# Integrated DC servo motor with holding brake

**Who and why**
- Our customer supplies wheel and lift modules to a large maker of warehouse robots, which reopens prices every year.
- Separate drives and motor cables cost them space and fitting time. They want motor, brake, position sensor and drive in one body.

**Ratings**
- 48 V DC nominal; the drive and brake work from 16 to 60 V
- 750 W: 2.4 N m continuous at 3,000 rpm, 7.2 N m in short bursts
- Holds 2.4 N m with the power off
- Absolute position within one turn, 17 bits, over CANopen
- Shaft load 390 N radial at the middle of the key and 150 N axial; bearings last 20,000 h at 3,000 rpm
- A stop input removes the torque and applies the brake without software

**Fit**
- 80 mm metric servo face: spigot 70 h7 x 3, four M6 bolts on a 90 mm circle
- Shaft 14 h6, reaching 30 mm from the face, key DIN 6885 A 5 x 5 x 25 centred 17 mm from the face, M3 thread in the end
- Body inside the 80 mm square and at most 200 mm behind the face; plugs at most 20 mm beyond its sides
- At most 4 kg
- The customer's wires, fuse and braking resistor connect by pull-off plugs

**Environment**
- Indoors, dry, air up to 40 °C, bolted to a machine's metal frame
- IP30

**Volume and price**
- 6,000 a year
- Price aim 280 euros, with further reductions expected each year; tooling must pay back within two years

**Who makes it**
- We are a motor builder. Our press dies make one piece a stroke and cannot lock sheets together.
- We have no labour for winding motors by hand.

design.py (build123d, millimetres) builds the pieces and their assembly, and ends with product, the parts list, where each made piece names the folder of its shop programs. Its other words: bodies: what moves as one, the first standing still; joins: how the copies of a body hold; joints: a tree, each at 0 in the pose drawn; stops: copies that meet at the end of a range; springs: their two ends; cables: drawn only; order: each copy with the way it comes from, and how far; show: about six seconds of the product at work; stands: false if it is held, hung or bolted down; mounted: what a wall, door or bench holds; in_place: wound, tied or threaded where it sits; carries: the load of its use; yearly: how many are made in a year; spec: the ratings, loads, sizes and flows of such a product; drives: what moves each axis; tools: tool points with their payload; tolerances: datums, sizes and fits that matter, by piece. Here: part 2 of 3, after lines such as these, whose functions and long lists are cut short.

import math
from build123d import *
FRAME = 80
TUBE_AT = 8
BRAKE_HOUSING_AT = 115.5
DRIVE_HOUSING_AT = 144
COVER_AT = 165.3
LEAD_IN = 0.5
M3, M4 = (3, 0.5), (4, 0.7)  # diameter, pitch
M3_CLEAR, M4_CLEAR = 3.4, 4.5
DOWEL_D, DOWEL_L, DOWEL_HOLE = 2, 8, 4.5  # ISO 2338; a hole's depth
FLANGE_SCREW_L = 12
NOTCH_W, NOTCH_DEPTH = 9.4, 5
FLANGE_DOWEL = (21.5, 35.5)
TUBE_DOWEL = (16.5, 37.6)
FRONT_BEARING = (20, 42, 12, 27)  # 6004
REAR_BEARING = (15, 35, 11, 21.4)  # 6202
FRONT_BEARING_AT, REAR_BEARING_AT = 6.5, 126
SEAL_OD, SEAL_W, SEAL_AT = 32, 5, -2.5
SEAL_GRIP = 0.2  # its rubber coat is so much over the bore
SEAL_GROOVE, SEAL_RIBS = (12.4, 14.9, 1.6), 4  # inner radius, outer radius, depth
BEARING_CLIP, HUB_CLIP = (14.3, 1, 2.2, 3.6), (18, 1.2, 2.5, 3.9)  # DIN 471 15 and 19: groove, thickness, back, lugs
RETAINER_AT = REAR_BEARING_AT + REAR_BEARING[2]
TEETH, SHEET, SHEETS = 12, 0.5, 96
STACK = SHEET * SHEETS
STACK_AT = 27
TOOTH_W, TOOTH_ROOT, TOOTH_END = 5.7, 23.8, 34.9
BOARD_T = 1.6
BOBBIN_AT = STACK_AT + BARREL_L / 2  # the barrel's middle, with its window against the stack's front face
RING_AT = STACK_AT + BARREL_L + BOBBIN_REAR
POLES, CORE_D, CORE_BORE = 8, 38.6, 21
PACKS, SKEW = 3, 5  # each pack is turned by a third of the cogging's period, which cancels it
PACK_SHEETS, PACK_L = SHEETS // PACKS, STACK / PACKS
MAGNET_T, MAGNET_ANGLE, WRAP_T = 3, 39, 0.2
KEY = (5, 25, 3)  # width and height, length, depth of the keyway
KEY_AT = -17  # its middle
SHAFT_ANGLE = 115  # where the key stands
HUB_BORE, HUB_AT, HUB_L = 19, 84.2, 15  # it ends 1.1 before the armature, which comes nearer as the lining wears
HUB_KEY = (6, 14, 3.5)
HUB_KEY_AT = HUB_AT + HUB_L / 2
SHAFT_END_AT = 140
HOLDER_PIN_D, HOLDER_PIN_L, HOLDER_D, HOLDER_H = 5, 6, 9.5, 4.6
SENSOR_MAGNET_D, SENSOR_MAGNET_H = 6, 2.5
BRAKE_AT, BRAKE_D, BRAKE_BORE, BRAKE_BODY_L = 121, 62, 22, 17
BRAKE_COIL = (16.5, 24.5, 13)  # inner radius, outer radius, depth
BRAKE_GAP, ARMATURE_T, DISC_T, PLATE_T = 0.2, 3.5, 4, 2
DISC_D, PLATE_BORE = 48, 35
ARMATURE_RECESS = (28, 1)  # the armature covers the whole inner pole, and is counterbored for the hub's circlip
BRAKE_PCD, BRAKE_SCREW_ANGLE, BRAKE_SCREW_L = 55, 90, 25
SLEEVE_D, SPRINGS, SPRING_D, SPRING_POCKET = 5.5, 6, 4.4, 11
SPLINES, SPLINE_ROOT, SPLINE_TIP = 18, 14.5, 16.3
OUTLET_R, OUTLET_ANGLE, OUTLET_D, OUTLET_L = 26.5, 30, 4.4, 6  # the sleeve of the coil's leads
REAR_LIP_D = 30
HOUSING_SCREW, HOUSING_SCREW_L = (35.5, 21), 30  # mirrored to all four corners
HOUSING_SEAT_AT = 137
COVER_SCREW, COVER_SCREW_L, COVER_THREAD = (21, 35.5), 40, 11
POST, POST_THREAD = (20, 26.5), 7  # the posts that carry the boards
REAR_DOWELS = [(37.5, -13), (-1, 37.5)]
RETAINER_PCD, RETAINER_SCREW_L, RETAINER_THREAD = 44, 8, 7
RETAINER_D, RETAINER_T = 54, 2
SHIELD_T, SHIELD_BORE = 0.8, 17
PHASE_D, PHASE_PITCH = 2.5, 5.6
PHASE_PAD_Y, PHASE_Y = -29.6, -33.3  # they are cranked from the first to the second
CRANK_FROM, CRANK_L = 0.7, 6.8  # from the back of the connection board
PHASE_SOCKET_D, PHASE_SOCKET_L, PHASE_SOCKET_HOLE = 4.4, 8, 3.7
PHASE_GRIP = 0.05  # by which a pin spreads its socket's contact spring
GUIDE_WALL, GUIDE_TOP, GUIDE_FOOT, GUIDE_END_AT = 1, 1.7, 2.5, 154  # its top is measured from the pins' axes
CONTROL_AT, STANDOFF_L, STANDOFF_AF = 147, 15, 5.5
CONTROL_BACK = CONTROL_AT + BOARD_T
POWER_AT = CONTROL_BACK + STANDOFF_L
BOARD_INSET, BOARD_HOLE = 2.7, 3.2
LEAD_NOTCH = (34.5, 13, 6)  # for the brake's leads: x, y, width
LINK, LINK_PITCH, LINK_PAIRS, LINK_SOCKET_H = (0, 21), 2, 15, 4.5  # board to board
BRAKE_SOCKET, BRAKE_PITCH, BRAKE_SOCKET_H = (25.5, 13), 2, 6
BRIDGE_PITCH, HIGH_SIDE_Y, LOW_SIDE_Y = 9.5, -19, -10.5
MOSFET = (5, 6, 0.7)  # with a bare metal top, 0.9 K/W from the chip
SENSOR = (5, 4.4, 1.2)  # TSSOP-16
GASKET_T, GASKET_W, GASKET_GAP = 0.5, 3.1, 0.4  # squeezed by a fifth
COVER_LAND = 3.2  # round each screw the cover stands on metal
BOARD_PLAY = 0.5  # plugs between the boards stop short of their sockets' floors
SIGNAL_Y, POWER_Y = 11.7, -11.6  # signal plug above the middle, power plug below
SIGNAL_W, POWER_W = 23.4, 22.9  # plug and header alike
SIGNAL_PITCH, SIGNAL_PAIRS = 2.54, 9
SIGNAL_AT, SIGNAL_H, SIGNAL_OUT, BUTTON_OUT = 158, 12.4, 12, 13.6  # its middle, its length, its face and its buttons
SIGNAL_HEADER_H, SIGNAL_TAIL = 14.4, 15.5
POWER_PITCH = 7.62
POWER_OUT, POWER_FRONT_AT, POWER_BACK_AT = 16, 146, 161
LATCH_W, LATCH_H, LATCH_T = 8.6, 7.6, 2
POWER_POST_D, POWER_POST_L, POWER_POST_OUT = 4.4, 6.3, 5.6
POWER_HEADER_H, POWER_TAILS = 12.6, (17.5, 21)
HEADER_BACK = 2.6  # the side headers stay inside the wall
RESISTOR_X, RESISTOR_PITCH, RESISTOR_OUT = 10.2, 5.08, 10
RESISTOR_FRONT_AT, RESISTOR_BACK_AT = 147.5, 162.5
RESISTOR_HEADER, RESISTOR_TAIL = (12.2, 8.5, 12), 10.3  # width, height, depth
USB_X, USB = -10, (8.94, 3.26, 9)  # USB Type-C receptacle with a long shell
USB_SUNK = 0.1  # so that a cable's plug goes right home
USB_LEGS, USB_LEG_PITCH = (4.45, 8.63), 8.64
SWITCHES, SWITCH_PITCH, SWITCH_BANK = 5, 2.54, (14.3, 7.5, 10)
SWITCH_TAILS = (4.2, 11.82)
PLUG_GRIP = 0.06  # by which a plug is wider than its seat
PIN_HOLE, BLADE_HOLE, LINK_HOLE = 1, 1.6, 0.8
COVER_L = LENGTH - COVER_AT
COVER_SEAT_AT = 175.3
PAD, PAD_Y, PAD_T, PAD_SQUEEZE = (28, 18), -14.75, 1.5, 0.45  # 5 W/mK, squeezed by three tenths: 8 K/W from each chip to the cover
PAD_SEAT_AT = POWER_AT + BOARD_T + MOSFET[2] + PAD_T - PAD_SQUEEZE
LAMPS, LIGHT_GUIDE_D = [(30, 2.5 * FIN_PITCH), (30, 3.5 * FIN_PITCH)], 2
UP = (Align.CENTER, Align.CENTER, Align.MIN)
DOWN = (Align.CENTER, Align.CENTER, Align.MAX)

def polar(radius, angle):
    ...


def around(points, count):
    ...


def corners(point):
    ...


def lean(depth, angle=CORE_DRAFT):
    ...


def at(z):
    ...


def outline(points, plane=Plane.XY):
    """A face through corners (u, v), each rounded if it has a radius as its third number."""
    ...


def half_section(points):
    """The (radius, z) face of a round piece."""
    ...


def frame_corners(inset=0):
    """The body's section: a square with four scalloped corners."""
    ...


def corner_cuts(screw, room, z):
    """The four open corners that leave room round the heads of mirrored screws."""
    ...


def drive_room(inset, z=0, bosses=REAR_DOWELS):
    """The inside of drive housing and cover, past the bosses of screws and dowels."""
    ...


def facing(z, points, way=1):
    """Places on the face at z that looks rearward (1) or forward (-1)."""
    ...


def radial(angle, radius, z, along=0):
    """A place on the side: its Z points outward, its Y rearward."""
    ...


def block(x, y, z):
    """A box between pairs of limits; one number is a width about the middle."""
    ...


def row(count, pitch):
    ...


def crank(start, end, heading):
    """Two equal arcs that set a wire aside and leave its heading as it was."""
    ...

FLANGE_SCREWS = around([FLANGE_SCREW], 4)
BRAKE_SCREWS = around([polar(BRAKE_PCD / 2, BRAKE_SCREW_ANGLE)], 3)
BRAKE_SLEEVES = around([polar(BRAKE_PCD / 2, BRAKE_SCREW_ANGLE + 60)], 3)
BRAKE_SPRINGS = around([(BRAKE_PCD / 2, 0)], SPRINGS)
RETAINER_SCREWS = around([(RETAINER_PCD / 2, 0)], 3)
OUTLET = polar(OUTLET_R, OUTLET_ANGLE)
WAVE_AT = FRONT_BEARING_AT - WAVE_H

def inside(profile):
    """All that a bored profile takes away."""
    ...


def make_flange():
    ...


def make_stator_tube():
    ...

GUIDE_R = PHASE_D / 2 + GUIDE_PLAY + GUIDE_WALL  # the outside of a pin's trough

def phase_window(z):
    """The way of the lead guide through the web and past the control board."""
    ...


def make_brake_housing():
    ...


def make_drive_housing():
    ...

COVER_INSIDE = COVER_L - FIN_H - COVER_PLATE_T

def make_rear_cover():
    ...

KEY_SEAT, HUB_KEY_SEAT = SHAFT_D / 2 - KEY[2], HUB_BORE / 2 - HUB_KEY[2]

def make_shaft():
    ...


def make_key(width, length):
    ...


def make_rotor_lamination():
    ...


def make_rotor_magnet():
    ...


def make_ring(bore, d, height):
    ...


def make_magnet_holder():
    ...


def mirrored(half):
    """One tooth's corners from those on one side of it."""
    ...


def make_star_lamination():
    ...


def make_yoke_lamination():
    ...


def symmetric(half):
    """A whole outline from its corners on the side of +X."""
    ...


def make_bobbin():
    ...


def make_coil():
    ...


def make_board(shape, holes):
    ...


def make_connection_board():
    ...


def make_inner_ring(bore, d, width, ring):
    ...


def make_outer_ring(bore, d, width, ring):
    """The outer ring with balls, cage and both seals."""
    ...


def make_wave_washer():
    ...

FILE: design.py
def make_shaft_seal():
    """Its two lips are drawn as they lie on the shaft, without the garter spring"""
    r, out, (inner, outer, deep) = FRONT_BEARING[0] / 2, (SEAL_OD + SEAL_GRIP) / 2, SEAL_GROOVE
    with BuildPart() as seal:
        revolve(half_section([
            (r + 0.3, 0), (inner - 0.2, 0, 0.4), (inner, deep, 0.3), (outer - 0.2, deep, 0.3), (outer, 0, 0.3), (out, 0, 0.3), (out, SEAL_W - 0.5), (out - 0.4, SEAL_W),
            (outer, SEAL_W), (outer, deep + 1), (r + 2.2, deep + 1), (r + 2.2, SEAL_W - 0.4), (r + 0.9, SEAL_W - 0.4), (r, SEAL_W - 1.3), (r + 0.9, deep), (r, 0.9)]), Axis.Z)
        with Locations((0, 0, 0.4)):
            with PolarLocations((inner + outer) / 2, SEAL_RIBS, 75):
                Box(outer - inner + 0.6, 0.8, deep, align=UP)
    return seal.part


def make_circlip(groove, thickness, back, lug):
    inner, gap, ear, eye = groove / 2, 3.3, 3.4, 1.7
    across = (gap + ear) / 2
    with BuildPart() as clip:
        with BuildSketch() as flat:
            with Locations((0, 0.2 * back)):
                Circle(inner + 0.8 * back)  # off centre: the ring thins toward its lugs
            with Locations([(side * across, -0.6 * inner) for side in (-1, 1)]):
                Rectangle(ear, inner + lug, align=(Align.CENTER, Align.MAX))
            Circle(inner + lug, mode=Mode.INTERSECT)
            Circle(inner, mode=Mode.SUBTRACT)
            Rectangle(gap, inner + 2 * lug, align=(Align.CENTER, Align.MAX), mode=Mode.SUBTRACT)
            fillet(flat.vertices(), 0.15 * back)
            with Locations([(side * across, -math.sqrt((inner + lug - eye) ** 2 - across**2)) for side in (-1, 1)]):
                Circle(eye / 2, mode=Mode.SUBTRACT)
        extrude(amount=thickness)
    return clip.part


def make_plate(thickness, bore):
    with BuildPart() as plate:
        Cylinder(RETAINER_D / 2, thickness, align=UP)
        Hole(bore / 2)
        with Locations(RETAINER_SCREWS):
            Hole(M3_CLEAR / 2)
    return plate.part


def make_bearing_retainer():
    return make_plate(RETAINER_T, REAR_LIP_D)


def make_magnetic_shield():
    return make_plate(SHIELD_T, SHIELD_BORE)


# ---------------------------------------------------------------- brake, drawn closed; it is built from its mounting face forward

ARMATURE_AT = BRAKE_AT - BRAKE_BODY_L - BRAKE_GAP - ARMATURE_T
DISC_AT = ARMATURE_AT - DISC_T
SLEEVE_L = BRAKE_GAP + ARMATURE_T + DISC_T


def make_brake_magnet():
    inner, outer, deep = BRAKE_COIL
    with BuildPart() as body:
        revolve(half_section([(BRAKE_BORE / 2, 0), (BRAKE_D / 2 - 0.3, 0), (BRAKE_D / 2, -0.3), (BRAKE_D / 2, -BRAKE_BODY_L), (outer, -BRAKE_BODY_L),
                              (outer, deep - BRAKE_BODY_L), (inner, deep - BRAKE_BODY_L), (inner, -BRAKE_BODY_L), (BRAKE_BORE / 2, -BRAKE_BODY_L)]), Axis.Z)
        with Locations(BRAKE_SCREWS):
            Hole(M3_CLEAR / 2)
        with Locations(facing(-BRAKE_BODY_L, BRAKE_SPRINGS, -1)):
            Hole(SPRING_D / 2 + 0.1, SPRING_POCKET)
        with Locations(facing(-BRAKE_BODY_L, BRAKE_SLEEVES, -1)):
            Hole(M3[0] / 2, 8)
    return body.part


def make_brake_coil():
    return make_ring(2 * BRAKE_COIL[0], 2 * BRAKE_COIL[1], BRAKE_COIL[2] - 0.5)


def brake_plate(bore, thickness):
    """Armature and fixed plate are notched for the heads of the mounting screws and their key."""
    with BuildPart() as plate:
        add(make_ring(bore, BRAKE_D, thickness))
        with BuildSketch():
            with PolarLocations(BRAKE_PCD / 2 + 3, 3, BRAKE_SCREW_ANGLE):
                SlotCenterToCenter(6, 6.4)
        extrude(amount=thickness, mode=Mode.SUBTRACT)
    return plate.part


def make_brake_armature():
    with BuildPart() as armature:
        add(brake_plate(BRAKE_BORE, ARMATURE_T))
        Cylinder(ARMATURE_RECESS[0] / 2, ARMATURE_RECESS[1], align=UP, mode=Mode.SUBTRACT)
        with Locations(BRAKE_SLEEVES):
            Hole(SLEEVE_D / 2 + 0.04)
    return armature.part


def make_brake_plate():
    with BuildPart() as plate:
        add(brake_plate(PLATE_BORE, PLATE_T))
        with Locations(facing(0, BRAKE_SLEEVES, -1)):
            CounterSinkHole(M3_CLEAR / 2, 2.9, PLATE_T, 90)
    return plate.part


def make_brake_screw():
    with BuildPart() as screw:
        revolve(inside([(2.9, 0), (M3[0] / 2, 2.9 - M3[0] / 2), (M3[0] / 2, 16)]), Axis.Z)
        with BuildSketch():
            RegularPolygon(1, 6, major_radius=False)
        extrude(amount=1.2, mode=Mode.SUBTRACT)
    return screw.part


def spline(play):
    root, tip, step = SPLINE_ROOT + play, SPLINE_TIP + play, 360 / SPLINES
    return outline(around(mirrored([polar(tip, step * 0.16 + 2 * play), polar(root, step * 0.33 + 2 * play)]), SPLINES))


def make_brake_disc():
    with BuildPart() as disc:
        Cylinder(DISC_D / 2, DISC_T, align=UP)
        extrude(spline(0.05), DISC_T, dir=(0, 0, 1), mode=Mode.SUBTRACT)
    return disc.part


def make_brake_hub():
    with BuildPart() as hub:
        extrude(spline(0), HUB_L, dir=(0, 0, 1))
        revolve(half_section([(HUB_BORE / 2 + LEAD_IN, 0), (SPLINE_ROOT - 0.5, 0), (SPLINE_ROOT - 0.5, HUB_L / 2), (SPLINE_TIP + 0.2, HUB_L / 2), (SPLINE_TIP + 0.2, HUB_L - 0.8),
                              (SPLINE_TIP - 0.6, HUB_L), (HUB_BORE / 2, HUB_L), (HUB_BORE / 2, LEAD_IN)]), Axis.Z, mode=Mode.INTERSECT)
        add(block((0, HUB_KEY_SEAT + HUB_KEY[0] + 0.3), HUB_KEY[0], (0, HUB_L)), mode=Mode.SUBTRACT)
    return hub.part


# ---------------------------------------------------------------- drive electronics

PHASE_PINS = [(x, PHASE_Y) for x in row(3, PHASE_PITCH)]
GUIDE_AT = RING_AT + BOARD_T
BRIDGE_X = [k * BRIDGE_PITCH for k in (-1, 0, 1)]
LINK_PINS = [(LINK[0] + x, LINK[1] + y) for x in row(LINK_PAIRS, LINK_PITCH) for y in row(2, LINK_PITCH)]
BRAKE_PINS = [(BRAKE_SOCKET[0], BRAKE_SOCKET[1] + y) for y in row(2, BRAKE_PITCH)]
SIGNAL_PINS = [(SIGNAL_TAIL + k * SIGNAL_PITCH - FRAME / 2, SIGNAL_Y - y) for y in row(SIGNAL_PAIRS, SIGNAL_PITCH) for k in (0, 1)]
POWER_PINS = [(tail - FRAME / 2, POWER_Y + y) for y in row(2, 2 * POWER_PITCH) for tail in POWER_TAILS]
RESISTOR_PINS = [(RESISTOR_X + x, FRAME / 2 - RESISTOR_TAIL) for x in row(2, RESISTOR_PITCH)]
USB_PINS = [(USB_X + x, FRAME / 2 - leg) for leg in USB_LEGS for x in row(2, USB_LEG_PITCH)]
SWITCH_PINS = [(FRAME / 2 - tail, y) for tail in SWITCH_TAILS for y in row(SWITCHES, SWITCH_PITCH)]


def phase_path():
    """A phase pin's middle line, from the back of the connection board; it ends on the Z axis."""
    pad = PHASE_PAD_Y - PHASE_Y
    with BuildLine() as path:
        Line((0, pad, -BOARD_T - 0.8), (0, pad, CRANK_FROM))
        add(crank((0, pad, CRANK_FROM), (0, 0, CRANK_FROM + CRANK_L), (0, 0, 1)))
        Line((0, 0, CRANK_FROM + CRANK_L), (0, 0, POWER_AT - BOARD_PLAY - GUIDE_AT))
    return path.wire()


def make_phase_pin():
    path = phase_path()
    with BuildPart() as pin:
        with BuildSketch(Plane(path @ 0, z_dir=path % 0)):
            Circle(PHASE_D / 2)
        sweep(path=path)
        chamfer(pin.faces().filter_by(GeomType.PLANE).edges(), LEAD_IN)
    return pin.part


def trough(radius, z=0):
    """A U about the pin's axis that opens toward +Y."""
    return outline(symmetric([(radius - lean(radius, 1), -radius, radius - 0.1), (radius + lean(GUIDE_TOP, 1), GUIDE_TOP)]), at(z))


def make_lead_guide():
    """Three troughs hold the phase pins at their pitch and off the housings; the middle one stands on the connection board."""
    length, side = GUIDE_END_AT - GUIDE_AT, PHASE_PITCH + GUIDE_R + 0.1
    with BuildPart() as guide:
        with BuildSketch(at(GUIDE_FOOT)):
            with GridLocations(PHASE_PITCH, 0, 3, 1):
                add(trough(GUIDE_R))
            with Locations((0, GUIDE_TOP)):
                Rectangle(2 * PHASE_PITCH, GUIDE_WALL, align=(Align.CENTER, Align.MAX))
        extrude(amount=length - GUIDE_FOOT)
        extrude(trough(GUIDE_R), GUIDE_FOOT, dir=(0, 0, 1))
        with BuildSketch():
            with GridLocations(PHASE_PITCH, 0, 3, 1):
                add(trough(GUIDE_R - GUIDE_WALL))
        extrude(amount=length, mode=Mode.SUBTRACT)
        for corner, plane, way in ((side, Plane.XZ, 1), (-side, Plane.XZ, -1), (-GUIDE_R, Plane.YZ, -1)):  # lead-in at the nose
            extrude(outline([(corner, length - 1), (corner, length), (corner - way * 0.4, length)], plane), side, both=True, mode=Mode.SUBTRACT)
    return guide.part


def control_outline():
    with BuildSketch() as sketch:
        add(drive_room(BOARD_INSET))
        with Locations((0, 0), (0, -1.5 * GUIDE_R)):
            add(phase_window(0), mode=Mode.SUBTRACT)
        with Locations((LEAD_NOTCH[0] + 2, LEAD_NOTCH[1])):
            SlotCenterToCenter(4, LEAD_NOTCH[2], mode=Mode.SUBTRACT)
    return sketch.sketch


def make_control_board():
    return make_board(control_outline(), [(BOARD_HOLE, corners(POST)), (PIN_HOLE, SIGNAL_PINS), (LINK_HOLE, LINK_PINS + BRAKE_PINS)])


def make_power_board():
    return make_board(drive_room(BOARD_INSET), [(BOARD_HOLE, corners(POST)), (BLADE_HOLE, POWER_PINS + RESISTOR_PINS), (PHASE_SOCKET_HOLE, PHASE_PINS),
                                                (PIN_HOLE, USB_PINS), (LINK_HOLE, LINK_PINS + SWITCH_PINS)])


def make_package(size):
    with BuildPart() as package:
        Box(*size, align=UP)
        chamfer(package.edges().group_by(Axis.Z)[-1], 0.15)
    return package.part


def make_thermal_pad():
    with BuildPart() as pad:
        with BuildSketch():
            RectangleRounded(*PAD, 2)
        extrude(amount=PAD_T)
    return pad.part


def make_cover_gasket():
    with BuildPart() as gasket:
        extrude(outline(frame_corners(0.1)), GASKET_T, dir=(0, 0, 1))
        extrude(drive_room(GASKET_W), GASKET_T, dir=(0, 0, 1), mode=Mode.SUBTRACT)
        extrude(corner_cuts(COVER_SCREW, COVER_LAND + 0.2, 0), GASKET_T, dir=(0, 0, 1), mode=Mode.SUBTRACT)
        with Locations(REAR_DOWELS):
            Hole(DOWEL_D / 2 + 0.15)
    return gasket.part


def make_light_guide():
    rod = (LIGHT_GUIDE_D - 0.1) / 2
    with BuildPart() as guide:
        revolve(inside([(rod, -3), (rod, -0.8), (1.6, -0.8), (1.6, 0), (rod, 0), (rod, COVER_L - COVER_INSIDE - 1, 0.6)]), Axis.Z)
    return guide.part


def make_standoff():
    with BuildPart() as standoff:
        with BuildSketch():
            RegularPolygon(STANDOFF_AF / 2, 6, major_radius=False, rotation=30)
        extrude(amount=STANDOFF_L)
        revolve(inside([(M3[0] / 2 - 0.3, 0), (M3[0] / 2 - 0.3, -0.75), (M3[0] / 2, -0.75), (M3[0] / 2, -5.7), (M3[0] / 2 - 0.3, -6)]), Axis.Z)
        with Locations((0, 0, STANDOFF_L)):
            Hole(M3[0] / 2, 6)
    return standoff.part


def make_socket_screw(d, length, head, key):
    with BuildPart() as screw:
        revolve(inside([(head / 2 - d / 10, d), (head / 2, 0.9 * d), (head / 2, 0), (d / 2, 0), (d / 2, 0.12 * d - length), (0.38 * d, -length)]), Axis.Z)
        with BuildSketch(at(d)):
            RegularPolygon(key / 2, 6, major_radius=False)
        extrude(amount=-0.55 * d, mode=Mode.SUBTRACT)
    return screw.part


def make_pan_screw(d, length, head, height):
    with BuildPart() as screw:
        revolve(inside([(head / 2, height, 0.55 * height), (head / 2, 0), (d / 2, 0), (d / 2, 0.12 * d - length), (0.38 * d, -length)]), Axis.Z)
        with Locations((0, 0, height)):
            for turn in (0, 90):
                Box(head / 2, d / 5, 0.6 * height, (0, 0, turn), DOWN, Mode.SUBTRACT)
    return screw.part


def make_pin(d, length, end):
    with BuildPart() as pin:
        Cylinder(d / 2, length, align=UP)
        chamfer(pin.edges().filter_by(GeomType.CIRCLE), end)
    return pin.part


TAIL = BOARD_T + 1.2  # how far a solder tail reaches past its housing


def make_phase_socket():
    """A turned shell with a funnel; its contact spring is drawn as a tight bore"""
    stub, shell, bore = PHASE_SOCKET_HOLE / 2 - 0.1, PHASE_SOCKET_D / 2, (PHASE_D - PHASE_GRIP) / 2
    with BuildPart() as socket:
        revolve(inside([(stub, TAIL), (stub, 0), (shell, 0), (shell, -PHASE_SOCKET_L)]), Axis.Z)
        revolve(inside([(shell - 0.2, -PHASE_SOCKET_L), (bore, 1 - PHASE_SOCKET_L), (bore, 0)]), Axis.Z, mode=Mode.SUBTRACT)
    return socket.part


LINK_BAR = (LINK_PAIRS * LINK_PITCH, 2 * LINK_PITCH)
LINK_PIN, LINK_DEPTH = 0.5, 3.3


def make_link_socket():
    with BuildPart() as socket:
        Box(*LINK_BAR, LINK_SOCKET_H, align=UP)
        with GridLocations(LINK_PITCH, LINK_PITCH, LINK_PAIRS, 2):
            Box(LINK_PIN, LINK_PIN, TAIL, align=DOWN)
            with Locations((0, 0, LINK_SOCKET_H)):
                Box(LINK_PIN, LINK_PIN, LINK_DEPTH + BOARD_PLAY, align=DOWN, mode=Mode.SUBTRACT)
    return socket.part


def make_link_header():
    reach = STANDOFF_L - LINK_SOCKET_H
    with BuildPart() as header:
        with Locations((0, 0, 0), (0, 0, 2 - reach + BOARD_PLAY)):
            Box(*LINK_BAR, 2, align=DOWN)
        with Locations((0, 0, TAIL)):
            with GridLocations(LINK_PITCH, LINK_PITCH, LINK_PAIRS, 2):
                Box(LINK_PIN, LINK_PIN, TAIL + reach + LINK_DEPTH, align=DOWN)
    return header.part


def make_brake_plug(grip=PLUG_GRIP):
    with BuildPart() as plug:
        Box(3.3, 4.8 + grip, BRAKE_SOCKET_H, align=UP)
        add(block((-2.25, 0), 2, (0, BRAKE_SOCKET_H)))  # key
        add(block(4.5, 5.8, (BRAKE_SOCKET_H - 1.5, BRAKE_SOCKET_H)))
    return plug.part


def make_brake_socket():
    with BuildPart() as socket:
        Box(4.5, 5.9, BRAKE_SOCKET_H, align=UP)
        add(Pos(0, 0, 1.5) * make_brake_plug(0), mode=Mode.SUBTRACT)
        with GridLocations(0, BRAKE_PITCH, 1, 2):
            Box(LINK_PIN, LINK_PIN, TAIL, align=DOWN)
    return socket.part


# ---------------------------------------------------------------- ports: Z points outward from the body's side, Y rearward from the board's face

SIGNAL_MIDDLE = SIGNAL_AT - CONTROL_BACK
SIGNAL_NOSE = (SIGNAL_W - 1.2, (SIGNAL_MIDDLE - 3.8, SIGNAL_MIDDLE + 3.8), (-HEADER_BACK - 7, -HEADER_BACK))
BUTTON, BUTTON_ROWS, BUTTON_SUNK = (2.1, 3.2), 3.7, 2
POWER_NOSE = (POWER_W - 1.8, (1.2 - POWER_HEADER_H, POWER_BACK_AT - POWER_AT - 0.4), (-HEADER_BACK - 14, -HEADER_BACK))
RESISTOR_NOSE = (2 * RESISTOR_PITCH - 0.4, (1 - RESISTOR_HEADER[1], RESISTOR_BACK_AT - POWER_AT), (-8.3, 0.8))
RESISTOR_SCREW_D, RESISTOR_SCREW_OUT, RESISTOR_SCREW_SUNK = 3.9, 4.6, 3


def seat(width, height, depth):
    return block(width - PLUG_GRIP, height, depth)


def make_signal_header():
    with BuildPart() as header:
        add(block(SIGNAL_W, (0, SIGNAL_HEADER_H), (1.5 - SIGNAL_TAIL, -HEADER_BACK)))
        add(seat(*SIGNAL_NOSE), mode=Mode.SUBTRACT)
        for k, y in enumerate(row(2, BUTTON_ROWS)):
            tail, high = -SIGNAL_TAIL - k * SIGNAL_PITCH, SIGNAL_MIDDLE + y
            with GridLocations(SIGNAL_PITCH, 0, SIGNAL_PAIRS, 1):
                add(block(0.6, (-TAIL, high), (tail - 0.3, tail + 0.3)) + block(0.6, (high - 0.6, high), (tail, 2 - SIGNAL_TAIL)))
    return header.part


def make_signal_plug():
    with BuildPart() as plug:
        with Locations((0, SIGNAL_MIDDLE, -HEADER_BACK)):
            Box(SIGNAL_W, SIGNAL_H, HEADER_BACK + SIGNAL_OUT, align=UP)
        chamfer(plug.edges().filter_by(Axis.Z), 0.2)
        add(block(*SIGNAL_NOSE))
        with Locations((0, SIGNAL_MIDDLE, SIGNAL_OUT)):
            with GridLocations(SIGNAL_PITCH, BUTTON_ROWS, SIGNAL_PAIRS, 2):
                Box(*BUTTON, BUTTON_SUNK, align=DOWN, mode=Mode.SUBTRACT)
            with GridLocations(SIGNAL_PITCH, SIGNAL_H - 2.6, SIGNAL_PAIRS, 2):  # wire entries
                Box(1.9, 1.7, 6, align=DOWN, mode=Mode.SUBTRACT)
        with Locations((0, SIGNAL_MIDDLE, 1)):
            with GridLocations(SIGNAL_PITCH, SIGNAL_H, SIGNAL_PAIRS - 1, 2):  # joints between its slices
                Box(0.4, 0.4, SIGNAL_OUT - 2, align=UP, mode=Mode.SUBTRACT)
    return plug.part


def make_signal_button():
    with BuildPart() as button:
        Box(*BUTTON, BUTTON_SUNK + BUTTON_OUT - SIGNAL_OUT, align=UP)
        fillet(button.edges().group_by(Axis.Z)[-1], 0.6)
    return button.part


def make_power_header():
    with BuildPart() as header:
        add(block(POWER_W, (-POWER_HEADER_H, 0), (-POWER_TAILS[1] - 2, -HEADER_BACK)))
        add(seat(*POWER_NOSE), mode=Mode.SUBTRACT)
        with Locations([(x, 0, -tail) for x in row(2, 2 * POWER_PITCH) for tail in POWER_TAILS]):
            Cylinder(BLADE_HOLE / 2 - 0.1, TAIL, rotation=(-90, 0, 0), align=UP)
    return header.part


POWER_FRONT, POWER_BACK = POWER_FRONT_AT - POWER_AT, POWER_BACK_AT - POWER_AT


def make_power_plug():
    """Two poles; the position between them holds the latch."""
    front, back, entry = POWER_FRONT, POWER_BACK, POWER_BACK - 3.8
    side = [(POWER_NOSE[1][0] - 0.8, -HEADER_BACK), (back, -HEADER_BACK), (back, POWER_OUT, 0.4), (back - 7.4, POWER_OUT, 2), (front, POWER_OUT - 3, 0.6), (front, 1), (POWER_NOSE[1][0] - 0.8, 1)]
    with BuildPart() as plug:
        extrude(outline(side, Plane.YZ), POWER_W / 2, both=True)
        add(block(*POWER_NOSE))
        add(block(POWER_PITCH + 0.2, (front - 1, back), (1, POWER_OUT + 0.3)))
        add(block(POWER_PITCH + 0.2, (front - 1 - LATCH_T / 2, front), (1, POWER_OUT + 0.3 - LATCH_H)))
        with Locations((0, entry, POWER_OUT + 0.3)):
            Hole(1.7, 8)
            with GridLocations(2 * POWER_PITCH, 0, 2, 1):  # wire entries
                Box(5.2, 5.4, 11, align=DOWN, mode=Mode.SUBTRACT)
        with Locations([Location((x, front, POWER_POST_OUT), (90, 0, 0)) for x in row(2, 2 * POWER_PITCH + 0.6)]):  # posts for a shield clamp
            Cylinder(POWER_POST_D / 2, POWER_POST_L, align=UP)
            Cylinder(1.2, POWER_POST_L, align=UP, mode=Mode.SUBTRACT)
        with Locations([Location((x, front, POWER_OUT - 5.5), (90, 0, 0)) for x in row(2, 2 * POWER_PITCH)]):  # test holes
            Hole(0.9, 2)
    return plug.part


def make_power_latch():
    with BuildPart() as latch:
        add(block(LATCH_W, (-LATCH_T, 0), (-LATCH_H, 0)))
        fillet(latch.edges().filter_by(Axis.Y) + latch.edges().group_by(Axis.Y)[0], 0.6)
    return latch.part


def make_resistor_header():
    width, height, depth = RESISTOR_HEADER
    with BuildPart() as header:
        add(block(width, (-height, 0), (-0.3 - depth, -0.3)))
        add(seat(*RESISTOR_NOSE), mode=Mode.SUBTRACT)
        with Locations([(x, 0, -RESISTOR_TAIL) for x in row(2, RESISTOR_PITCH)]):
            Cylinder(BLADE_HOLE / 2 - 0.1, TAIL, rotation=(-90, 0, 0), align=UP)
    return header.part


RESISTOR_FRONT, RESISTOR_BACK = RESISTOR_FRONT_AT - POWER_AT, RESISTOR_BACK_AT - POWER_AT


def make_resistor_plug():
    front, back = RESISTOR_FRONT, RESISTOR_BACK
    side = [(front, 0.8), (back, 0.8), (back, RESISTOR_OUT + 0.3, 0.4), (front + 6.5, RESISTOR_OUT + 0.8), (front + 6, RESISTOR_OUT + 0.2), (front, RESISTOR_OUT - 0.4, 0.3)]
    with BuildPart() as plug:
        extrude(outline(side, Plane.YZ), RESISTOR_PITCH, both=True)
        add(block(*RESISTOR_NOSE))
        with Locations([(x, back - 4.6, RESISTOR_OUT + 1) for x in row(2, RESISTOR_PITCH)]):  # wire entries
            Box(3.6, 5.4, 7, align=DOWN, mode=Mode.SUBTRACT)
        with Locations([Location((x, front, RESISTOR_SCREW_OUT), (90, 0, 0)) for x in row(2, RESISTOR_PITCH)]):
            Hole(RESISTOR_SCREW_D / 2, RESISTOR_SCREW_SUNK)
    return plug.part


def make_terminal_screw():
    with BuildPart() as screw:
        Cylinder(RESISTOR_SCREW_D / 2, 2, align=UP)
        chamfer(screw.edges().group_by(Axis.Z)[-1], 0.4)
        with Locations((0, 0, 2)):
            Box(0.7, RESISTOR_SCREW_D, 0.9, align=DOWN, mode=Mode.SUBTRACT)
    return screw.part


def make_usb_port():
    width, height, depth = USB
    with BuildPart() as port:
        with BuildSketch(at(-USB_SUNK)):
            with Locations((0, -height / 2)):
                RectangleRounded(width, height, 1.4)
        extrude(amount=-depth)
        with BuildSketch(at(-USB_SUNK)):
            with Locations((0, -height / 2)):
                SlotOverall(8.34, 2.56)
                Rectangle(6.69, 0.7, mode=Mode.SUBTRACT)  # tongue
        extrude(amount=-6.2, mode=Mode.SUBTRACT)
        with Locations([(x, 0, -leg) for leg in USB_LEGS for x in row(2, USB_LEG_PITCH)]):
            add(block(0.28, (-height / 2, BOARD_T), 0.8))
    return port.part


def make_switch_bank():
    width, height, depth = SWITCH_BANK
    with BuildPart() as bank:
        add(block(width, (-height, 0), (-3 - depth, -3)))
        with GridLocations(SWITCH_PITCH, 0, SWITCHES, 1):
            add(block(1.6, (1 - height, 2.8 - height), (-3, -0.6)))  # levers
            for tail in SWITCH_TAILS:
                add(block(0.5, (0, TAIL), (-tail - 0.15, -tail + 0.15)))
    return bank.part


# ---------------------------------------------------------------- assembly

MOTOR = Location(Plane((0, 0, FRAME / 2), x_dir=(-1, 0, 0), z_dir=(0, 1, 0)))
ROTOR = MOTOR * Rot(0, 0, SHAFT_ANGLE)
SIGNAL_PORT = MOTOR * radial(180, FRAME / 2, CONTROL_BACK, -SIGNAL_Y)
POWER_PORT = MOTOR * radial(180, FRAME / 2, POWER_AT, -POWER_Y)
RESISTOR_PORT = MOTOR * radial(90, FRAME / 2, POWER_AT, -RESISTOR_X)
TOOTH_PLACES = [MOTOR * radial(360 * k / TEETH, TOOTH_ROOT, BOBBIN_AT) for k in range(TEETH)]
SHEET_PLACES = [Pos(0, 0, STACK_AT + k * SHEET) for k in range(SHEETS)]
PACK_ANGLES = row(PACKS, SKEW)
MAGNETS = [(pack, PACK_ANGLES[pack] + 360 * k / POLES) for pack in range(PACKS) for k in range(POLES)]

DOWELS = [(*FLANGE_DOWEL, TUBE_AT), (*TUBE_DOWEL, BRAKE_HOUSING_AT), (*REAR_DOWELS[0], DRIVE_HOUSING_AT), *[(x, y, COVER_AT) for x, y in REAR_DOWELS]]


def station(z, x=0, y=0):
    return MOTOR * Pos(x, y, z)


def stations(z, points, way=1):
    return [MOTOR * place for place in facing(z, points, way)]


if __name__ == "__main__":
    star, yoke, core, magnet = make_star_lamination(), make_yoke_lamination(), make_rotor_lamination(), make_rotor_magnet()
    bobbin, coil, button, mosfet = make_bobbin(), make_coil(), make_signal_button(), make_package(MOSFET)
    phase_pin, phase_socket = make_phase_pin(), make_phase_socket()
    sleeve, spring, brake_screw = make_ring(M3[0] + 0.2, SLEEVE_D, SLEEVE_L), make_ring(SPRING_D - 1.6, SPRING_D, SPRING_POCKET + BRAKE_GAP), make_brake_screw()
    dowel, standoff, light_guide, terminal_screw = make_pin(DOWEL_D, DOWEL_L, 0.3), make_standoff(), make_light_guide(), make_terminal_screw()
    flange_screw, mount_screw = make_socket_screw(4, FLANGE_SCREW_L, 7, 3), make_socket_screw(3, BRAKE_SCREW_L, 5.5, 2.5)
    housing_screw, cover_screw = make_pan_screw(4, HOUSING_SCREW_L, 8, 3.1), make_pan_screw(4, COVER_SCREW_L, 8, 3.1)
    retainer_screw, board_screw = make_pan_screw(3, RETAINER_SCREW_L, 5.6, 2.4), make_pan_screw(3, 6, 5.6, 2.4)
    assembly = Compound(children=[
        station(TUBE_AT) * make_stator_tube(),  # Stator tube-1
        MOTOR * make_flange(),  # Flange-1
        station(BRAKE_HOUSING_AT) * make_brake_housing(),  # Brake housing-1
        station(DRIVE_HOUSING_AT) * make_drive_housing(),  # Drive housing-1
        station(COVER_AT) * make_rear_cover(),  # Rear cover-1
        station(COVER_AT) * make_cover_gasket(),  # Cover gasket-1
        *[station(z - DOWEL_L / 2, x, y) * dowel for x, y, z in DOWELS],  # Dowel
        *[place * flange_screw for place in stations(NOTCH_DEPTH, FLANGE_SCREWS, -1)],  # Flange screw
        *[place * housing_screw for place in stations(HOUSING_SEAT_AT, corners(HOUSING_SCREW))],  # Housing screw
        *[place * cover_screw for place in stations(COVER_SEAT_AT, corners(COVER_SCREW))],  # Cover screw
        *[MOTOR * place * star for place in SHEET_PLACES],  # Star lamination
        *[MOTOR * place * yoke for place in SHEET_PLACES],  # Yoke lamination
        *[place * bobbin for place in TOOTH_PLACES],  # Bobbin
        *[place * coil for place in TOOTH_PLACES],  # Coil
        station(RING_AT) * make_connection_board(),  # Connection board-1
        station(GUIDE_AT, 0, PHASE_Y) * make_lead_guide(),  # Lead guide-1
        *[place * phase_pin for place in stations(GUIDE_AT, PHASE_PINS)],  # Phase pin
        ROTOR * make_shaft(),  # Shaft-1
        ROTOR * radial(0, KEY_SEAT, KEY_AT) * Rot(0, 0, 90) * make_key(*KEY[:2]),  # Shaft key-1
        ROTOR * radial(0, HUB_KEY_SEAT, HUB_KEY_AT) * Rot(0, 0, 90) * make_key(*HUB_KEY[:2]),  # Hub key-1
        *[ROTOR * place * Rot(0, 0, PACK_ANGLES[k // PACK_SHEETS]) * core for k, place in enumerate(SHEET_PLACES)],  # Rotor lamination
        *[ROTOR * Location((0, 0, STACK_AT + pack * PACK_L), angle - MAGNET_ANGLE / 2) * magnet for pack, angle in MAGNETS],  # Rotor magnet
        ROTOR * Pos(0, 0, STACK_AT) * make_ring(CORE_D + 2 * MAGNET_T, CORE_D + 2 * (MAGNET_T + WRAP_T), STACK),  # Magnet wrap-1
        station(SEAL_AT) * make_shaft_seal(),  # Shaft seal-1
        station(WAVE_AT) * make_wave_washer(),  # Wave washer-1
        station(FRONT_BEARING_AT) * make_inner_ring(*FRONT_BEARING),  # Front bearing inner ring-1
        station(FRONT_BEARING_AT) * make_outer_ring(*FRONT_BEARING),  # Front bearing outer ring-1
        station(REAR_BEARING_AT) * make_inner_ring(*REAR_BEARING),  # Rear bearing inner ring-1
        station(REAR_BEARING_AT) * make_outer_ring(*REAR_BEARING),  # Rear bearing outer ring-1
        station(RETAINER_AT) * make_circlip(*BEARING_CLIP),  # Bearing circlip-1
        station(HUB_AT + HUB_L) * make_circlip(*HUB_CLIP),  # Hub circlip-1
        station(RETAINER_AT) * make_bearing_retainer(),  # Bearing retainer-1
        station(RETAINER_AT + RETAINER_T) * make_magnetic_shield(),  # Magnetic shield-1
        *[place * retainer_screw for place in stations(RETAINER_AT + RETAINER_T + SHIELD_T, RETAINER_SCREWS)],  # Retainer screw
        station(SHAFT_END_AT) * make_magnet_holder(),  # Magnet holder-1
        station(SHAFT_END_AT + HOLDER_H - SENSOR_MAGNET_H) * make_pin(SENSOR_MAGNET_D, SENSOR_MAGNET_H, 0.2),  # Encoder magnet-1
        station(BRAKE_AT) * make_brake_magnet(),  # Brake magnet-1
        station(BRAKE_AT - BRAKE_BODY_L + 0.5) * make_brake_coil(),  # Brake coil-1
        station(BRAKE_AT, *OUTLET) * make_ring(OUTLET_D - 1.2, OUTLET_D, OUTLET_L),  # Brake lead sleeve-1
        station(ARMATURE_AT) * make_brake_armature(),  # Brake armature-1
        station(DISC_AT - PLATE_T) * make_brake_plate(),  # Brake plate-1
        *[place * sleeve for place in stations(DISC_AT, BRAKE_SLEEVES)],  # Brake spacer
        *[place * brake_screw for place in stations(DISC_AT - PLATE_T, BRAKE_SLEEVES)],  # Brake plate screw
        *[place * spring for place in stations(ARMATURE_AT + ARMATURE_T, BRAKE_SPRINGS)],  # Brake spring
        ROTOR * Pos(0, 0, DISC_AT) * make_brake_disc(),  # Brake disc-1
        ROTOR * Pos(0, 0, HUB_AT) * make_brake_hub(),  # Brake hub-1
        *[place * mount_screw for place in stations(BRAKE_AT - BRAKE_BODY_L, BRAKE_SCREWS, -1)],  # Brake mounting screw
        station(CONTROL_AT) * make_control_board(),  # Control board-1
        station(CONTROL_AT) * Rot(180, 0, 0) * make_package(SENSOR),  # Encoder chip-1
        station(CONTROL_BACK, *LINK) * make_link_socket(),  # Link socket-1
        station(CONTROL_BACK, *BRAKE_SOCKET) * make_brake_socket(),  # Brake socket-1
        station(CONTROL_BACK + 1.5, *BRAKE_SOCKET) * make_brake_plug(),  # Brake plug-1
        *[place * standoff for place in stations(CONTROL_BACK, corners(POST))],  # Standoff
        station(POWER_AT) * make_power_board(),  # Power board-1
        *[place * mosfet for place in stations(POWER_AT + BOARD_T, [(x, y) for x in BRIDGE_X for y in (HIGH_SIDE_Y, LOW_SIDE_Y)])],  # Power transistor
        station(POWER_AT, *LINK) * make_link_header(),  # Link header-1
        *[place * phase_socket for place in stations(POWER_AT, PHASE_PINS)],  # Phase socket
        *[place * board_screw for place in stations(POWER_AT + BOARD_T, corners(POST))],  # Board screw
        station(PAD_SEAT_AT - PAD_T, 0, PAD_Y) * make_thermal_pad(),  # Thermal pad-1
        *[place * light_guide for place in stations(COVER_AT + COVER_INSIDE, LAMPS)],  # Light guide
        SIGNAL_PORT * make_signal_header(),  # Signal header-1
        SIGNAL_PORT * make_signal_plug(),  # Signal plug-1
        *[SIGNAL_PORT * Pos(x, SIGNAL_MIDDLE + y, SIGNAL_OUT - BUTTON_SUNK) * button for x in row(SIGNAL_PAIRS, SIGNAL_PITCH) for y in row(2, BUTTON_ROWS)],  # Signal button
        POWER_PORT * make_power_header(),  # Power header-1
        POWER_PORT * make_power_plug(),  # Power plug-1
        POWER_PORT * Pos(0, POWER_FRONT - 1, POWER_OUT + 0.3) * make_power_latch(),  # Power latch-1
        RESISTOR_PORT * make_resistor_header(),  # Resistor header-1
        RESISTOR_PORT * make_resistor_plug(),  # Resistor plug-1
        *[RESISTOR_PORT * Location((x, RESISTOR_FRONT + RESISTOR_SCREW_SUNK, RESISTOR_SCREW_OUT), (90, 0, 20)) * terminal_screw for x in row(2, RESISTOR_PITCH)],  # Terminal screw
        MOTOR * radial(90, FRAME / 2, POWER_AT, -USB_X) * make_usb_port(),  # USB port-1
        MOTOR * radial(0, FRAME / 2, POWER_AT) * make_switch_bank(),  # Switch bank-1
    ])


def copies(name, count):
    return [f"{name}-{k + 1}" for k in range(count)]


def made(folder, material, finish, **more):
    return {"folder": folder, "material": material, "finish": finish, **more}


def bought(name, material, finish, grams, **more):
    return {"bought": name, "material": material, "finish": finish, "grams": grams, **more}


def point(x, y, z):
    """A point of the motor, in the product's frame."""
    return [round(v, 3) for v in station(z, x, y).position]


FRONT, REAR, TOP, SIDE = [0, -1, 0], [0, 1, 0], [0, 0, 1], [1, 0, 0]
outward = lambda angle: [round(v, 6) for v in (-polar(1, angle)[0], 0, polar(1, angle)[1])]
put = lambda names, way=None, travel=30: {"put": names if isinstance(names, list) else [names], **({"from": way, "travel": travel} if way else {})}
stacked = lambda name: [put(copy, k and REAR, 3) for k, copy in enumerate(copies(name, SHEETS))]
bonded = lambda name: [[a, b, "glue"] for a, b in zip(copies(name, SHEETS), copies(name, SHEETS)[1:])]

BRAKE = "spring-applied holding brake 3.2 N m, 12 V 11 W, bore 19, 62 x 27"
SIGNAL_PLUG = "spring terminal plug 2 x 9 poles, 2.54 mm, 5 A"
POWER_PLUG = "push-in terminal plug 2 poles with middle latch, 7.62 mm, 41 A"
RESISTOR_PLUG = "screw terminal plug 2 poles, 5.08 mm, 15 A"
BRAKE_UNIT = ["Brake magnet-1", "Brake coil-1", "Brake lead sleeve-1", "Brake armature-1", "Brake plate-1", "Brake disc-1",
              *copies("Brake spacer", 3), *copies("Brake plate screw", 3), *copies("Brake spring", SPRINGS)]
ARMATURE_BACK = ARMATURE_AT + ARMATURE_T
MAGNET_COPIES, PIN_COPIES, SOCKET_COPIES = copies("Rotor magnet", len(MAGNETS)), copies("Phase pin", 3), copies("Phase socket", 3)


def brake_lead(k, finish):
    """From the coil's sleeve round the retainer, through the control board's notch and over to the plug."""
    y, top = BRAKE_PINS[k][1], CONTROL_BACK + 1.5 + BRAKE_SOCKET_H
    start, bend = (OUTLET[0], OUTLET[1] + 1.3 * (k - 0.5)), (LEAD_NOTCH[0] - BRAKE_SOCKET[0]) / 2
    way = [((*start, BRAKE_AT), REAR), ((*start, BRAKE_AT + OUTLET_L), REAR), ((LEAD_NOTCH[0] - 0.5, y - 1, CONTROL_AT - 3), REAR), ((LEAD_NOTCH[0], y, top), REAR),
           ((LEAD_NOTCH[0] - bend, y, top + bend), SIDE), ((BRAKE_SOCKET[0], y, top), FRONT)]
    return {"d": 1.1, "finish": finish, "through": [["frame", point(*p), heading] for p, heading in way]}


product = {
    "name": "Integrated 48 V servo motor with brake, 80 mm frame, 750 W",
    "yearly": 6000,
    "pieces": {
        # The flange is painted black all over, but for its masked, bright mounting face, spigot and fits
        "Flange": made("flange", "aluminium A380", "aluminium", inside="black paint"),
        "Stator tube": made("stator_tube", "aluminium 6063-T6", "black anodised"),
        "Brake housing": made("brake_housing", "aluminium A380", "black paint"),
        "Drive housing": made("drive_housing", "aluminium A380", "black paint"),
        "Rear cover": made("rear_cover", "aluminium A380", "black paint"),
        "Cover gasket": made("cover_gasket", "silicone", "black rubber"),
        # The shop's dies make one piece a stroke and no interlocks: the three sheets are not nested in one strip, and are bonded on a mandrel
        "Star lamination": made("star_lamination", "electrical steel M400-50A", "steel"),
        "Yoke lamination": made("yoke_lamination", "electrical steel M400-50A", "steel"),
        "Rotor lamination": made("rotor_lamination", "electrical steel M400-50A", "steel"),
        "Bobbin": made("bobbin", "PBT-GF30 V0", "white plastic"),
        "Coil": made("coil", "copper", "copper"),  # class H enamelled wire, drawn bare; a bobbin winder lays it
        "Connection board": made("connection_board", "FR4", "green plastic"),
        "Phase pin": made("phase_pin", "copper", "silver"),
        "Shaft": made("shaft", "steel C45", "bright steel"),
        "Magnet holder": made("magnet_holder", "brass C360", "brass"),
        "Bearing retainer": made("bearing_retainer", "steel DC01", "zinc steel"),
        "Magnetic shield": made("magnetic_shield", "steel DC01", "zinc steel"),
        "Lead guide": made("lead_guide", "PBT-GF30 V0", "black plastic"),
        "Control board": made("control_board", "FR4", "green plastic"),
        "Power board": made("power_board", "FR4", "green plastic"),
        "Thermal pad": made("thermal_pad", "silicone", "#7fa6c9 rubber"),
        # Every screw and standoff is set with medium thread locker
        "Dowel": {"bought": f"ISO2338 {DOWEL_D}x{DOWEL_L}"},
        "Flange screw": {"bought": f"ISO4762 M4x{FLANGE_SCREW_L}", "finish": "blackened steel"},
        "Housing screw": {"bought": f"ISO7045 M4x{HOUSING_SCREW_L}", "finish": "blackened steel"},
        "Cover screw": {"bought": f"ISO7045 M4x{COVER_SCREW_L}", "finish": "blackened steel"},
        "Retainer screw": {"bought": f"ISO7045 M3x{RETAINER_SCREW_L}"},
        "Board screw": {"bought": "ISO7045 M3x6"},
        "Brake mounting screw": {"bought": f"ISO4762 M3x{BRAKE_SCREW_L}"},
        "Front bearing inner ring": {"bought": "BEARING 6004", "grams": 20},
        "Front bearing outer ring": {"bought": "BEARING 6004", "grams": 49},
        "Rear bearing inner ring": {"bought": "BEARING 6202", "grams": 13},
        "Rear bearing outer ring": {"bought": "BEARING 6202", "grams": 32},
        "Shaft key": bought("parallel key DIN6885 A 5 x 5 x 25, steel C45", "steel C45", "bright steel", 4.7),
        "Hub key": bought("parallel key DIN6885 A 6 x 6 x 14, steel C45", "steel C45", "bright steel", 3.6),
        "Shaft seal": bought("rotary shaft seal 20 x 32 x 5, with dust lip, nbr", "rubber", "black rubber", 5),
        "Wave washer": bought("wave spring washer for bearing 6004, 41.6 x 35 x 0.5, 75 N", "spring steel", "bright steel", 1.6, flexible=True),
        "Bearing circlip": bought("shaft circlip DIN 471 15 x 1, groove 14.3 x 1.1", "spring steel", "blackened spring steel", 0.7),
        "Hub circlip": bought("shaft circlip DIN 471 19 x 1.2, groove 18 x 1.3", "spring steel", "blackened spring steel", 1.2),
        "Standoff": bought("male-female hexagon standoff M3 x 15 + 6, 5.5 across flats, brass", "brass", "brass", 3.3, threads=[
            {"male": True, "d": 3, "pitch": 0.5, "from": [0, 0, -0.75], "to": [0, 0, -6]},
            {"male": False, "d": 3, "pitch": 0.5, "from": [0, 0, STANDOFF_L], "to": [0, 0, STANDOFF_L - 6]}]),
        "Rotor magnet": bought("neodymium arc magnet N42SH, R22.3 x R19.3 x 39 deg x 15.5", "neodymium", "nickel", 4.9),
        "Magnet wrap": bought("glass-fibre banding tape 0.2 mm, epoxy impregnated", "glass fibre", "#d8c98a plastic", 2.5),
        "Encoder magnet": bought("neodymium disc magnet N35SH, 6 x 2.5, magnetised across", "neodymium", "nickel", 0.5),
        "Brake magnet": bought(BRAKE, "mild steel S235", "zinc steel", 233),
        "Brake coil": bought(BRAKE, "copper, potted", "copper", 65),
        "Brake lead sleeve": bought(BRAKE, "silicone", "white rubber", 0.1),
        "Brake armature": bought(BRAKE, "mild steel S235", "nitrided grey steel", 65),
        "Brake plate": bought(BRAKE, "mild steel S235", "nitrided grey steel", 30),
        "Brake spacer": bought(BRAKE, "steel C45", "bright steel", 0.9),
        "Brake plate screw": bought(BRAKE, "steel C45", "zinc steel", 0.9),
        "Brake spring": bought(BRAKE, "spring steel", "bright steel", 0.4),
        "Brake disc": bought(BRAKE, "resin-bonded friction lining", "#4a3f35 plastic", 8),
        "Brake hub": bought(BRAKE, "steel C45", "blackened steel", 44),
        "Phase socket": bought("pin socket for boards, for a 2.5 mm pin, with contact spring, silver plated, 35 A, 70 A peak", "brass", "silver", 0.9),
        "Encoder chip": bought("magnetic angle sensor MT6835, absolute, read at 17 bits, TSSOP-16", "epoxy", "black plastic", 0.1),
        "Power transistor": bought("MOSFET BSC040N10NS5SC, 100 V 4 milliohm, cooled on both sides, 5 x 6", "epoxy", "black plastic", 0.1),
        "Link socket": bought("pin socket 2x15, 2 mm pitch, straight", "PA6", "black plastic", 1),
        "Link header": bought("stacking pin header 2x15, 2 mm pitch, for 15 mm between boards", "PA6", "black plastic", 1.6),
        "Brake socket": bought("keyed wire socket 2 poles, 2 mm, 2 A, for boards", "PA6", "white plastic", 0.2),
        "Brake plug": bought("keyed wire plug 2 poles, 2 mm, 2 A", "PA6", "white plastic", 0.1),
        "Light guide": bought("light pipe with collar, 12 long, for a 2 mm hole", "PC", "clear", 0.1),
        "Signal header": bought("terminal header 2 x 9 poles, 2.54 mm, angled", "PA6", "black plastic", 3.5),
        "Signal plug": bought(SIGNAL_PLUG, "PA6", "black plastic", 7),
        "Signal button": bought(SIGNAL_PLUG, "PA6", "#f39a1e plastic", 0.03),
        "Power header": bought("terminal header 2 poles with middle flange, 7.62 mm, 41 A, angled", "PA6", "black plastic", 6),
        "Power plug": bought(POWER_PLUG, "PA6", "black plastic", 15),
        "Power latch": bought(POWER_PLUG, "PA6", "#a8303a plastic", 0.3),
        "Resistor header": bought("terminal header 2 poles, 5.08 mm, 15 A, angled", "PA6", "black plastic", 1),
        "Resistor plug": bought(RESISTOR_PLUG, "PA6", "black plastic", 2.8),
        "Terminal screw": bought(RESISTOR_PLUG, "steel", "zinc steel", 0.15),
        "USB port": bought("USB Type-C receptacle, 16 contacts, long shell, for boards", "stainless steel 304", "nickel", 0.8),
        "Switch bank": bought("piano DIP switch, 5 ways, 2.54 mm", "PA6", "red plastic", 1.3),
    },
    # The brake disc also floats 0.2 along its splines, and the bearings' balls and cages are drawn with the outer rings
    "bodies": {
        "frame": ["Stator tube-1"],
        "rotor": ["Shaft-1", "Shaft key-1", "Hub key-1", *copies("Rotor lamination", SHEETS), *MAGNET_COPIES, "Magnet wrap-1", "Front bearing inner ring-1",
                  "Rear bearing inner ring-1", "Bearing circlip-1", "Hub circlip-1", "Magnet holder-1", "Encoder magnet-1", "Brake hub-1", "Brake disc-1"],
        "armature": ["Brake armature-1"],
    },
    "joins": [
        *bonded("Star lamination"), *bonded("Yoke lamination"), *bonded("Rotor lamination"),  # sheets with bonding varnish
        *[[a, b, "glue"] for a, b in zip(copies("Star lamination", SHEETS), copies("Yoke lamination", SHEETS))],
        *[[sheet, "Stator tube-1", "press"] for sheet in copies("Yoke lamination", SHEETS)],  # shrunk on at 150 C, with retaining compound
        *[[sheet, "Shaft-1", "press"] for sheet in copies("Rotor lamination", SHEETS)],  # on a straight knurl, drawn plain
        *[[bobbin, "Star lamination-1", "glue"] for bobbin in copies("Bobbin", TEETH)],  # the impregnating resin bonds each to its whole tooth
        *[[coil, bobbin, "linked"] for coil, bobbin in zip(copies("Coil", TEETH), copies("Bobbin", TEETH))],  # wound on it and set in that resin
        *[[part, "Connection board-1", "solder"] for part in copies("Coil", TEETH) + PIN_COPIES],
        *[[part, "Connection board-1", "glue"] for part in (*copies("Bobbin", TEETH), "Lead guide-1")], *[[pin, "Lead guide-1", "glue"] for pin in PIN_COPIES],  # by that resin too
        *[[magnet, f"Rotor lamination-{pack * PACK_SHEETS + k}", "glue"] for magnet, (pack, _) in zip(MAGNET_COPIES, MAGNETS) for k in (2, PACK_SHEETS - 1)],  # bonded over their whole length
        *[[magnet, "Magnet wrap-1", "glue"] for magnet in MAGNET_COPIES],
        *[[part, "Shaft-1", "press"] for part in ("Shaft key-1", "Hub key-1", "Brake hub-1", "Front bearing inner ring-1", "Rear bearing inner ring-1")],
        ["Bearing circlip-1", "Shaft-1", "snap"], ["Hub circlip-1", "Shaft-1", "snap"], ["Magnet holder-1", "Shaft-1", "glue"], ["Encoder magnet-1", "Magnet holder-1", "glue"],
        ["Shaft seal-1", "Flange-1", "press"],
        # The dowels are m6 in H7, drawn size on size, and shut in between two blind holes
        *[[dowel, part, "press"] for dowel, part in zip(copies("Dowel", len(DOWELS)), ["Stator tube-1"] * 2 + ["Brake housing-1"] + ["Drive housing-1"] * 2)],
        *[[part, "Control board-1", "solder"] for part in ("Encoder chip-1", "Link socket-1", "Brake socket-1", "Signal header-1")],
        *[[part, "Power board-1", "solder"] for part in (*copies("Power transistor", 6), "Link header-1", *SOCKET_COPIES, "Power header-1", "Resistor header-1", "USB port-1", "Switch bank-1")],
        # Plugs hold by their spring contacts, the power plug by its latch too, and all pull out by hand
        *[[f"{port} plug-1", f"{port} {socket}-1", "press"]
          for port, socket in (("Signal", "header"), ("Power", "header"), ("Resistor", "header"), ("Brake", "socket"))],
        *[[pin, socket, "press"] for pin, socket in zip(PIN_COPIES, SOCKET_COPIES)],
        ["Thermal pad-1", "Rear cover-1", "glue"], *[[guide, "Rear cover-1", "glue"] for guide in copies("Light guide", 2)],
    ],
    "joints": [
        {"name": "shaft", "type": "hinge", "on": "frame", "moves": "rotor", "at": point(0, 0, 0), "axis": REAR},
        {"name": "brake release", "type": "slide", "on": "frame", "moves": "armature", "at": point(0, 0, ARMATURE_AT), "axis": REAR, "range": [0, BRAKE_GAP]},
    ],
    "stops": [{"joint": "brake release", "at": 0, "between": ["Brake armature-1", "Brake disc-1"]},
              {"joint": "brake release", "at": BRAKE_GAP, "between": ["Brake armature-1", "Brake magnet-1"]}],
    "springs": [{"copy": copy, "from": ["armature", point(x, y, ARMATURE_BACK)], "to": ["frame", point(x, y, ARMATURE_BACK + BRAKE_GAP + SPRING_POCKET)]}
                for copy, (x, y) in zip(copies("Brake spring", SPRINGS), BRAKE_SPRINGS)],
    "drives": [{"joint": "shaft", "by": ["Star lamination-1", "Rotor magnet-1"], "rated": 2.4, "peak": 7.2, "speed": 18000, "brake": True}],
    "tools": [{"on": "Shaft-1", "at": point(0, 0, KEY_AT), "payload_kg": 40}],  # a motor has no payload: this is the shaft's radial rating of 390 N
    "carries": [{"on": ["Shaft-1"], "newtons": 390}],
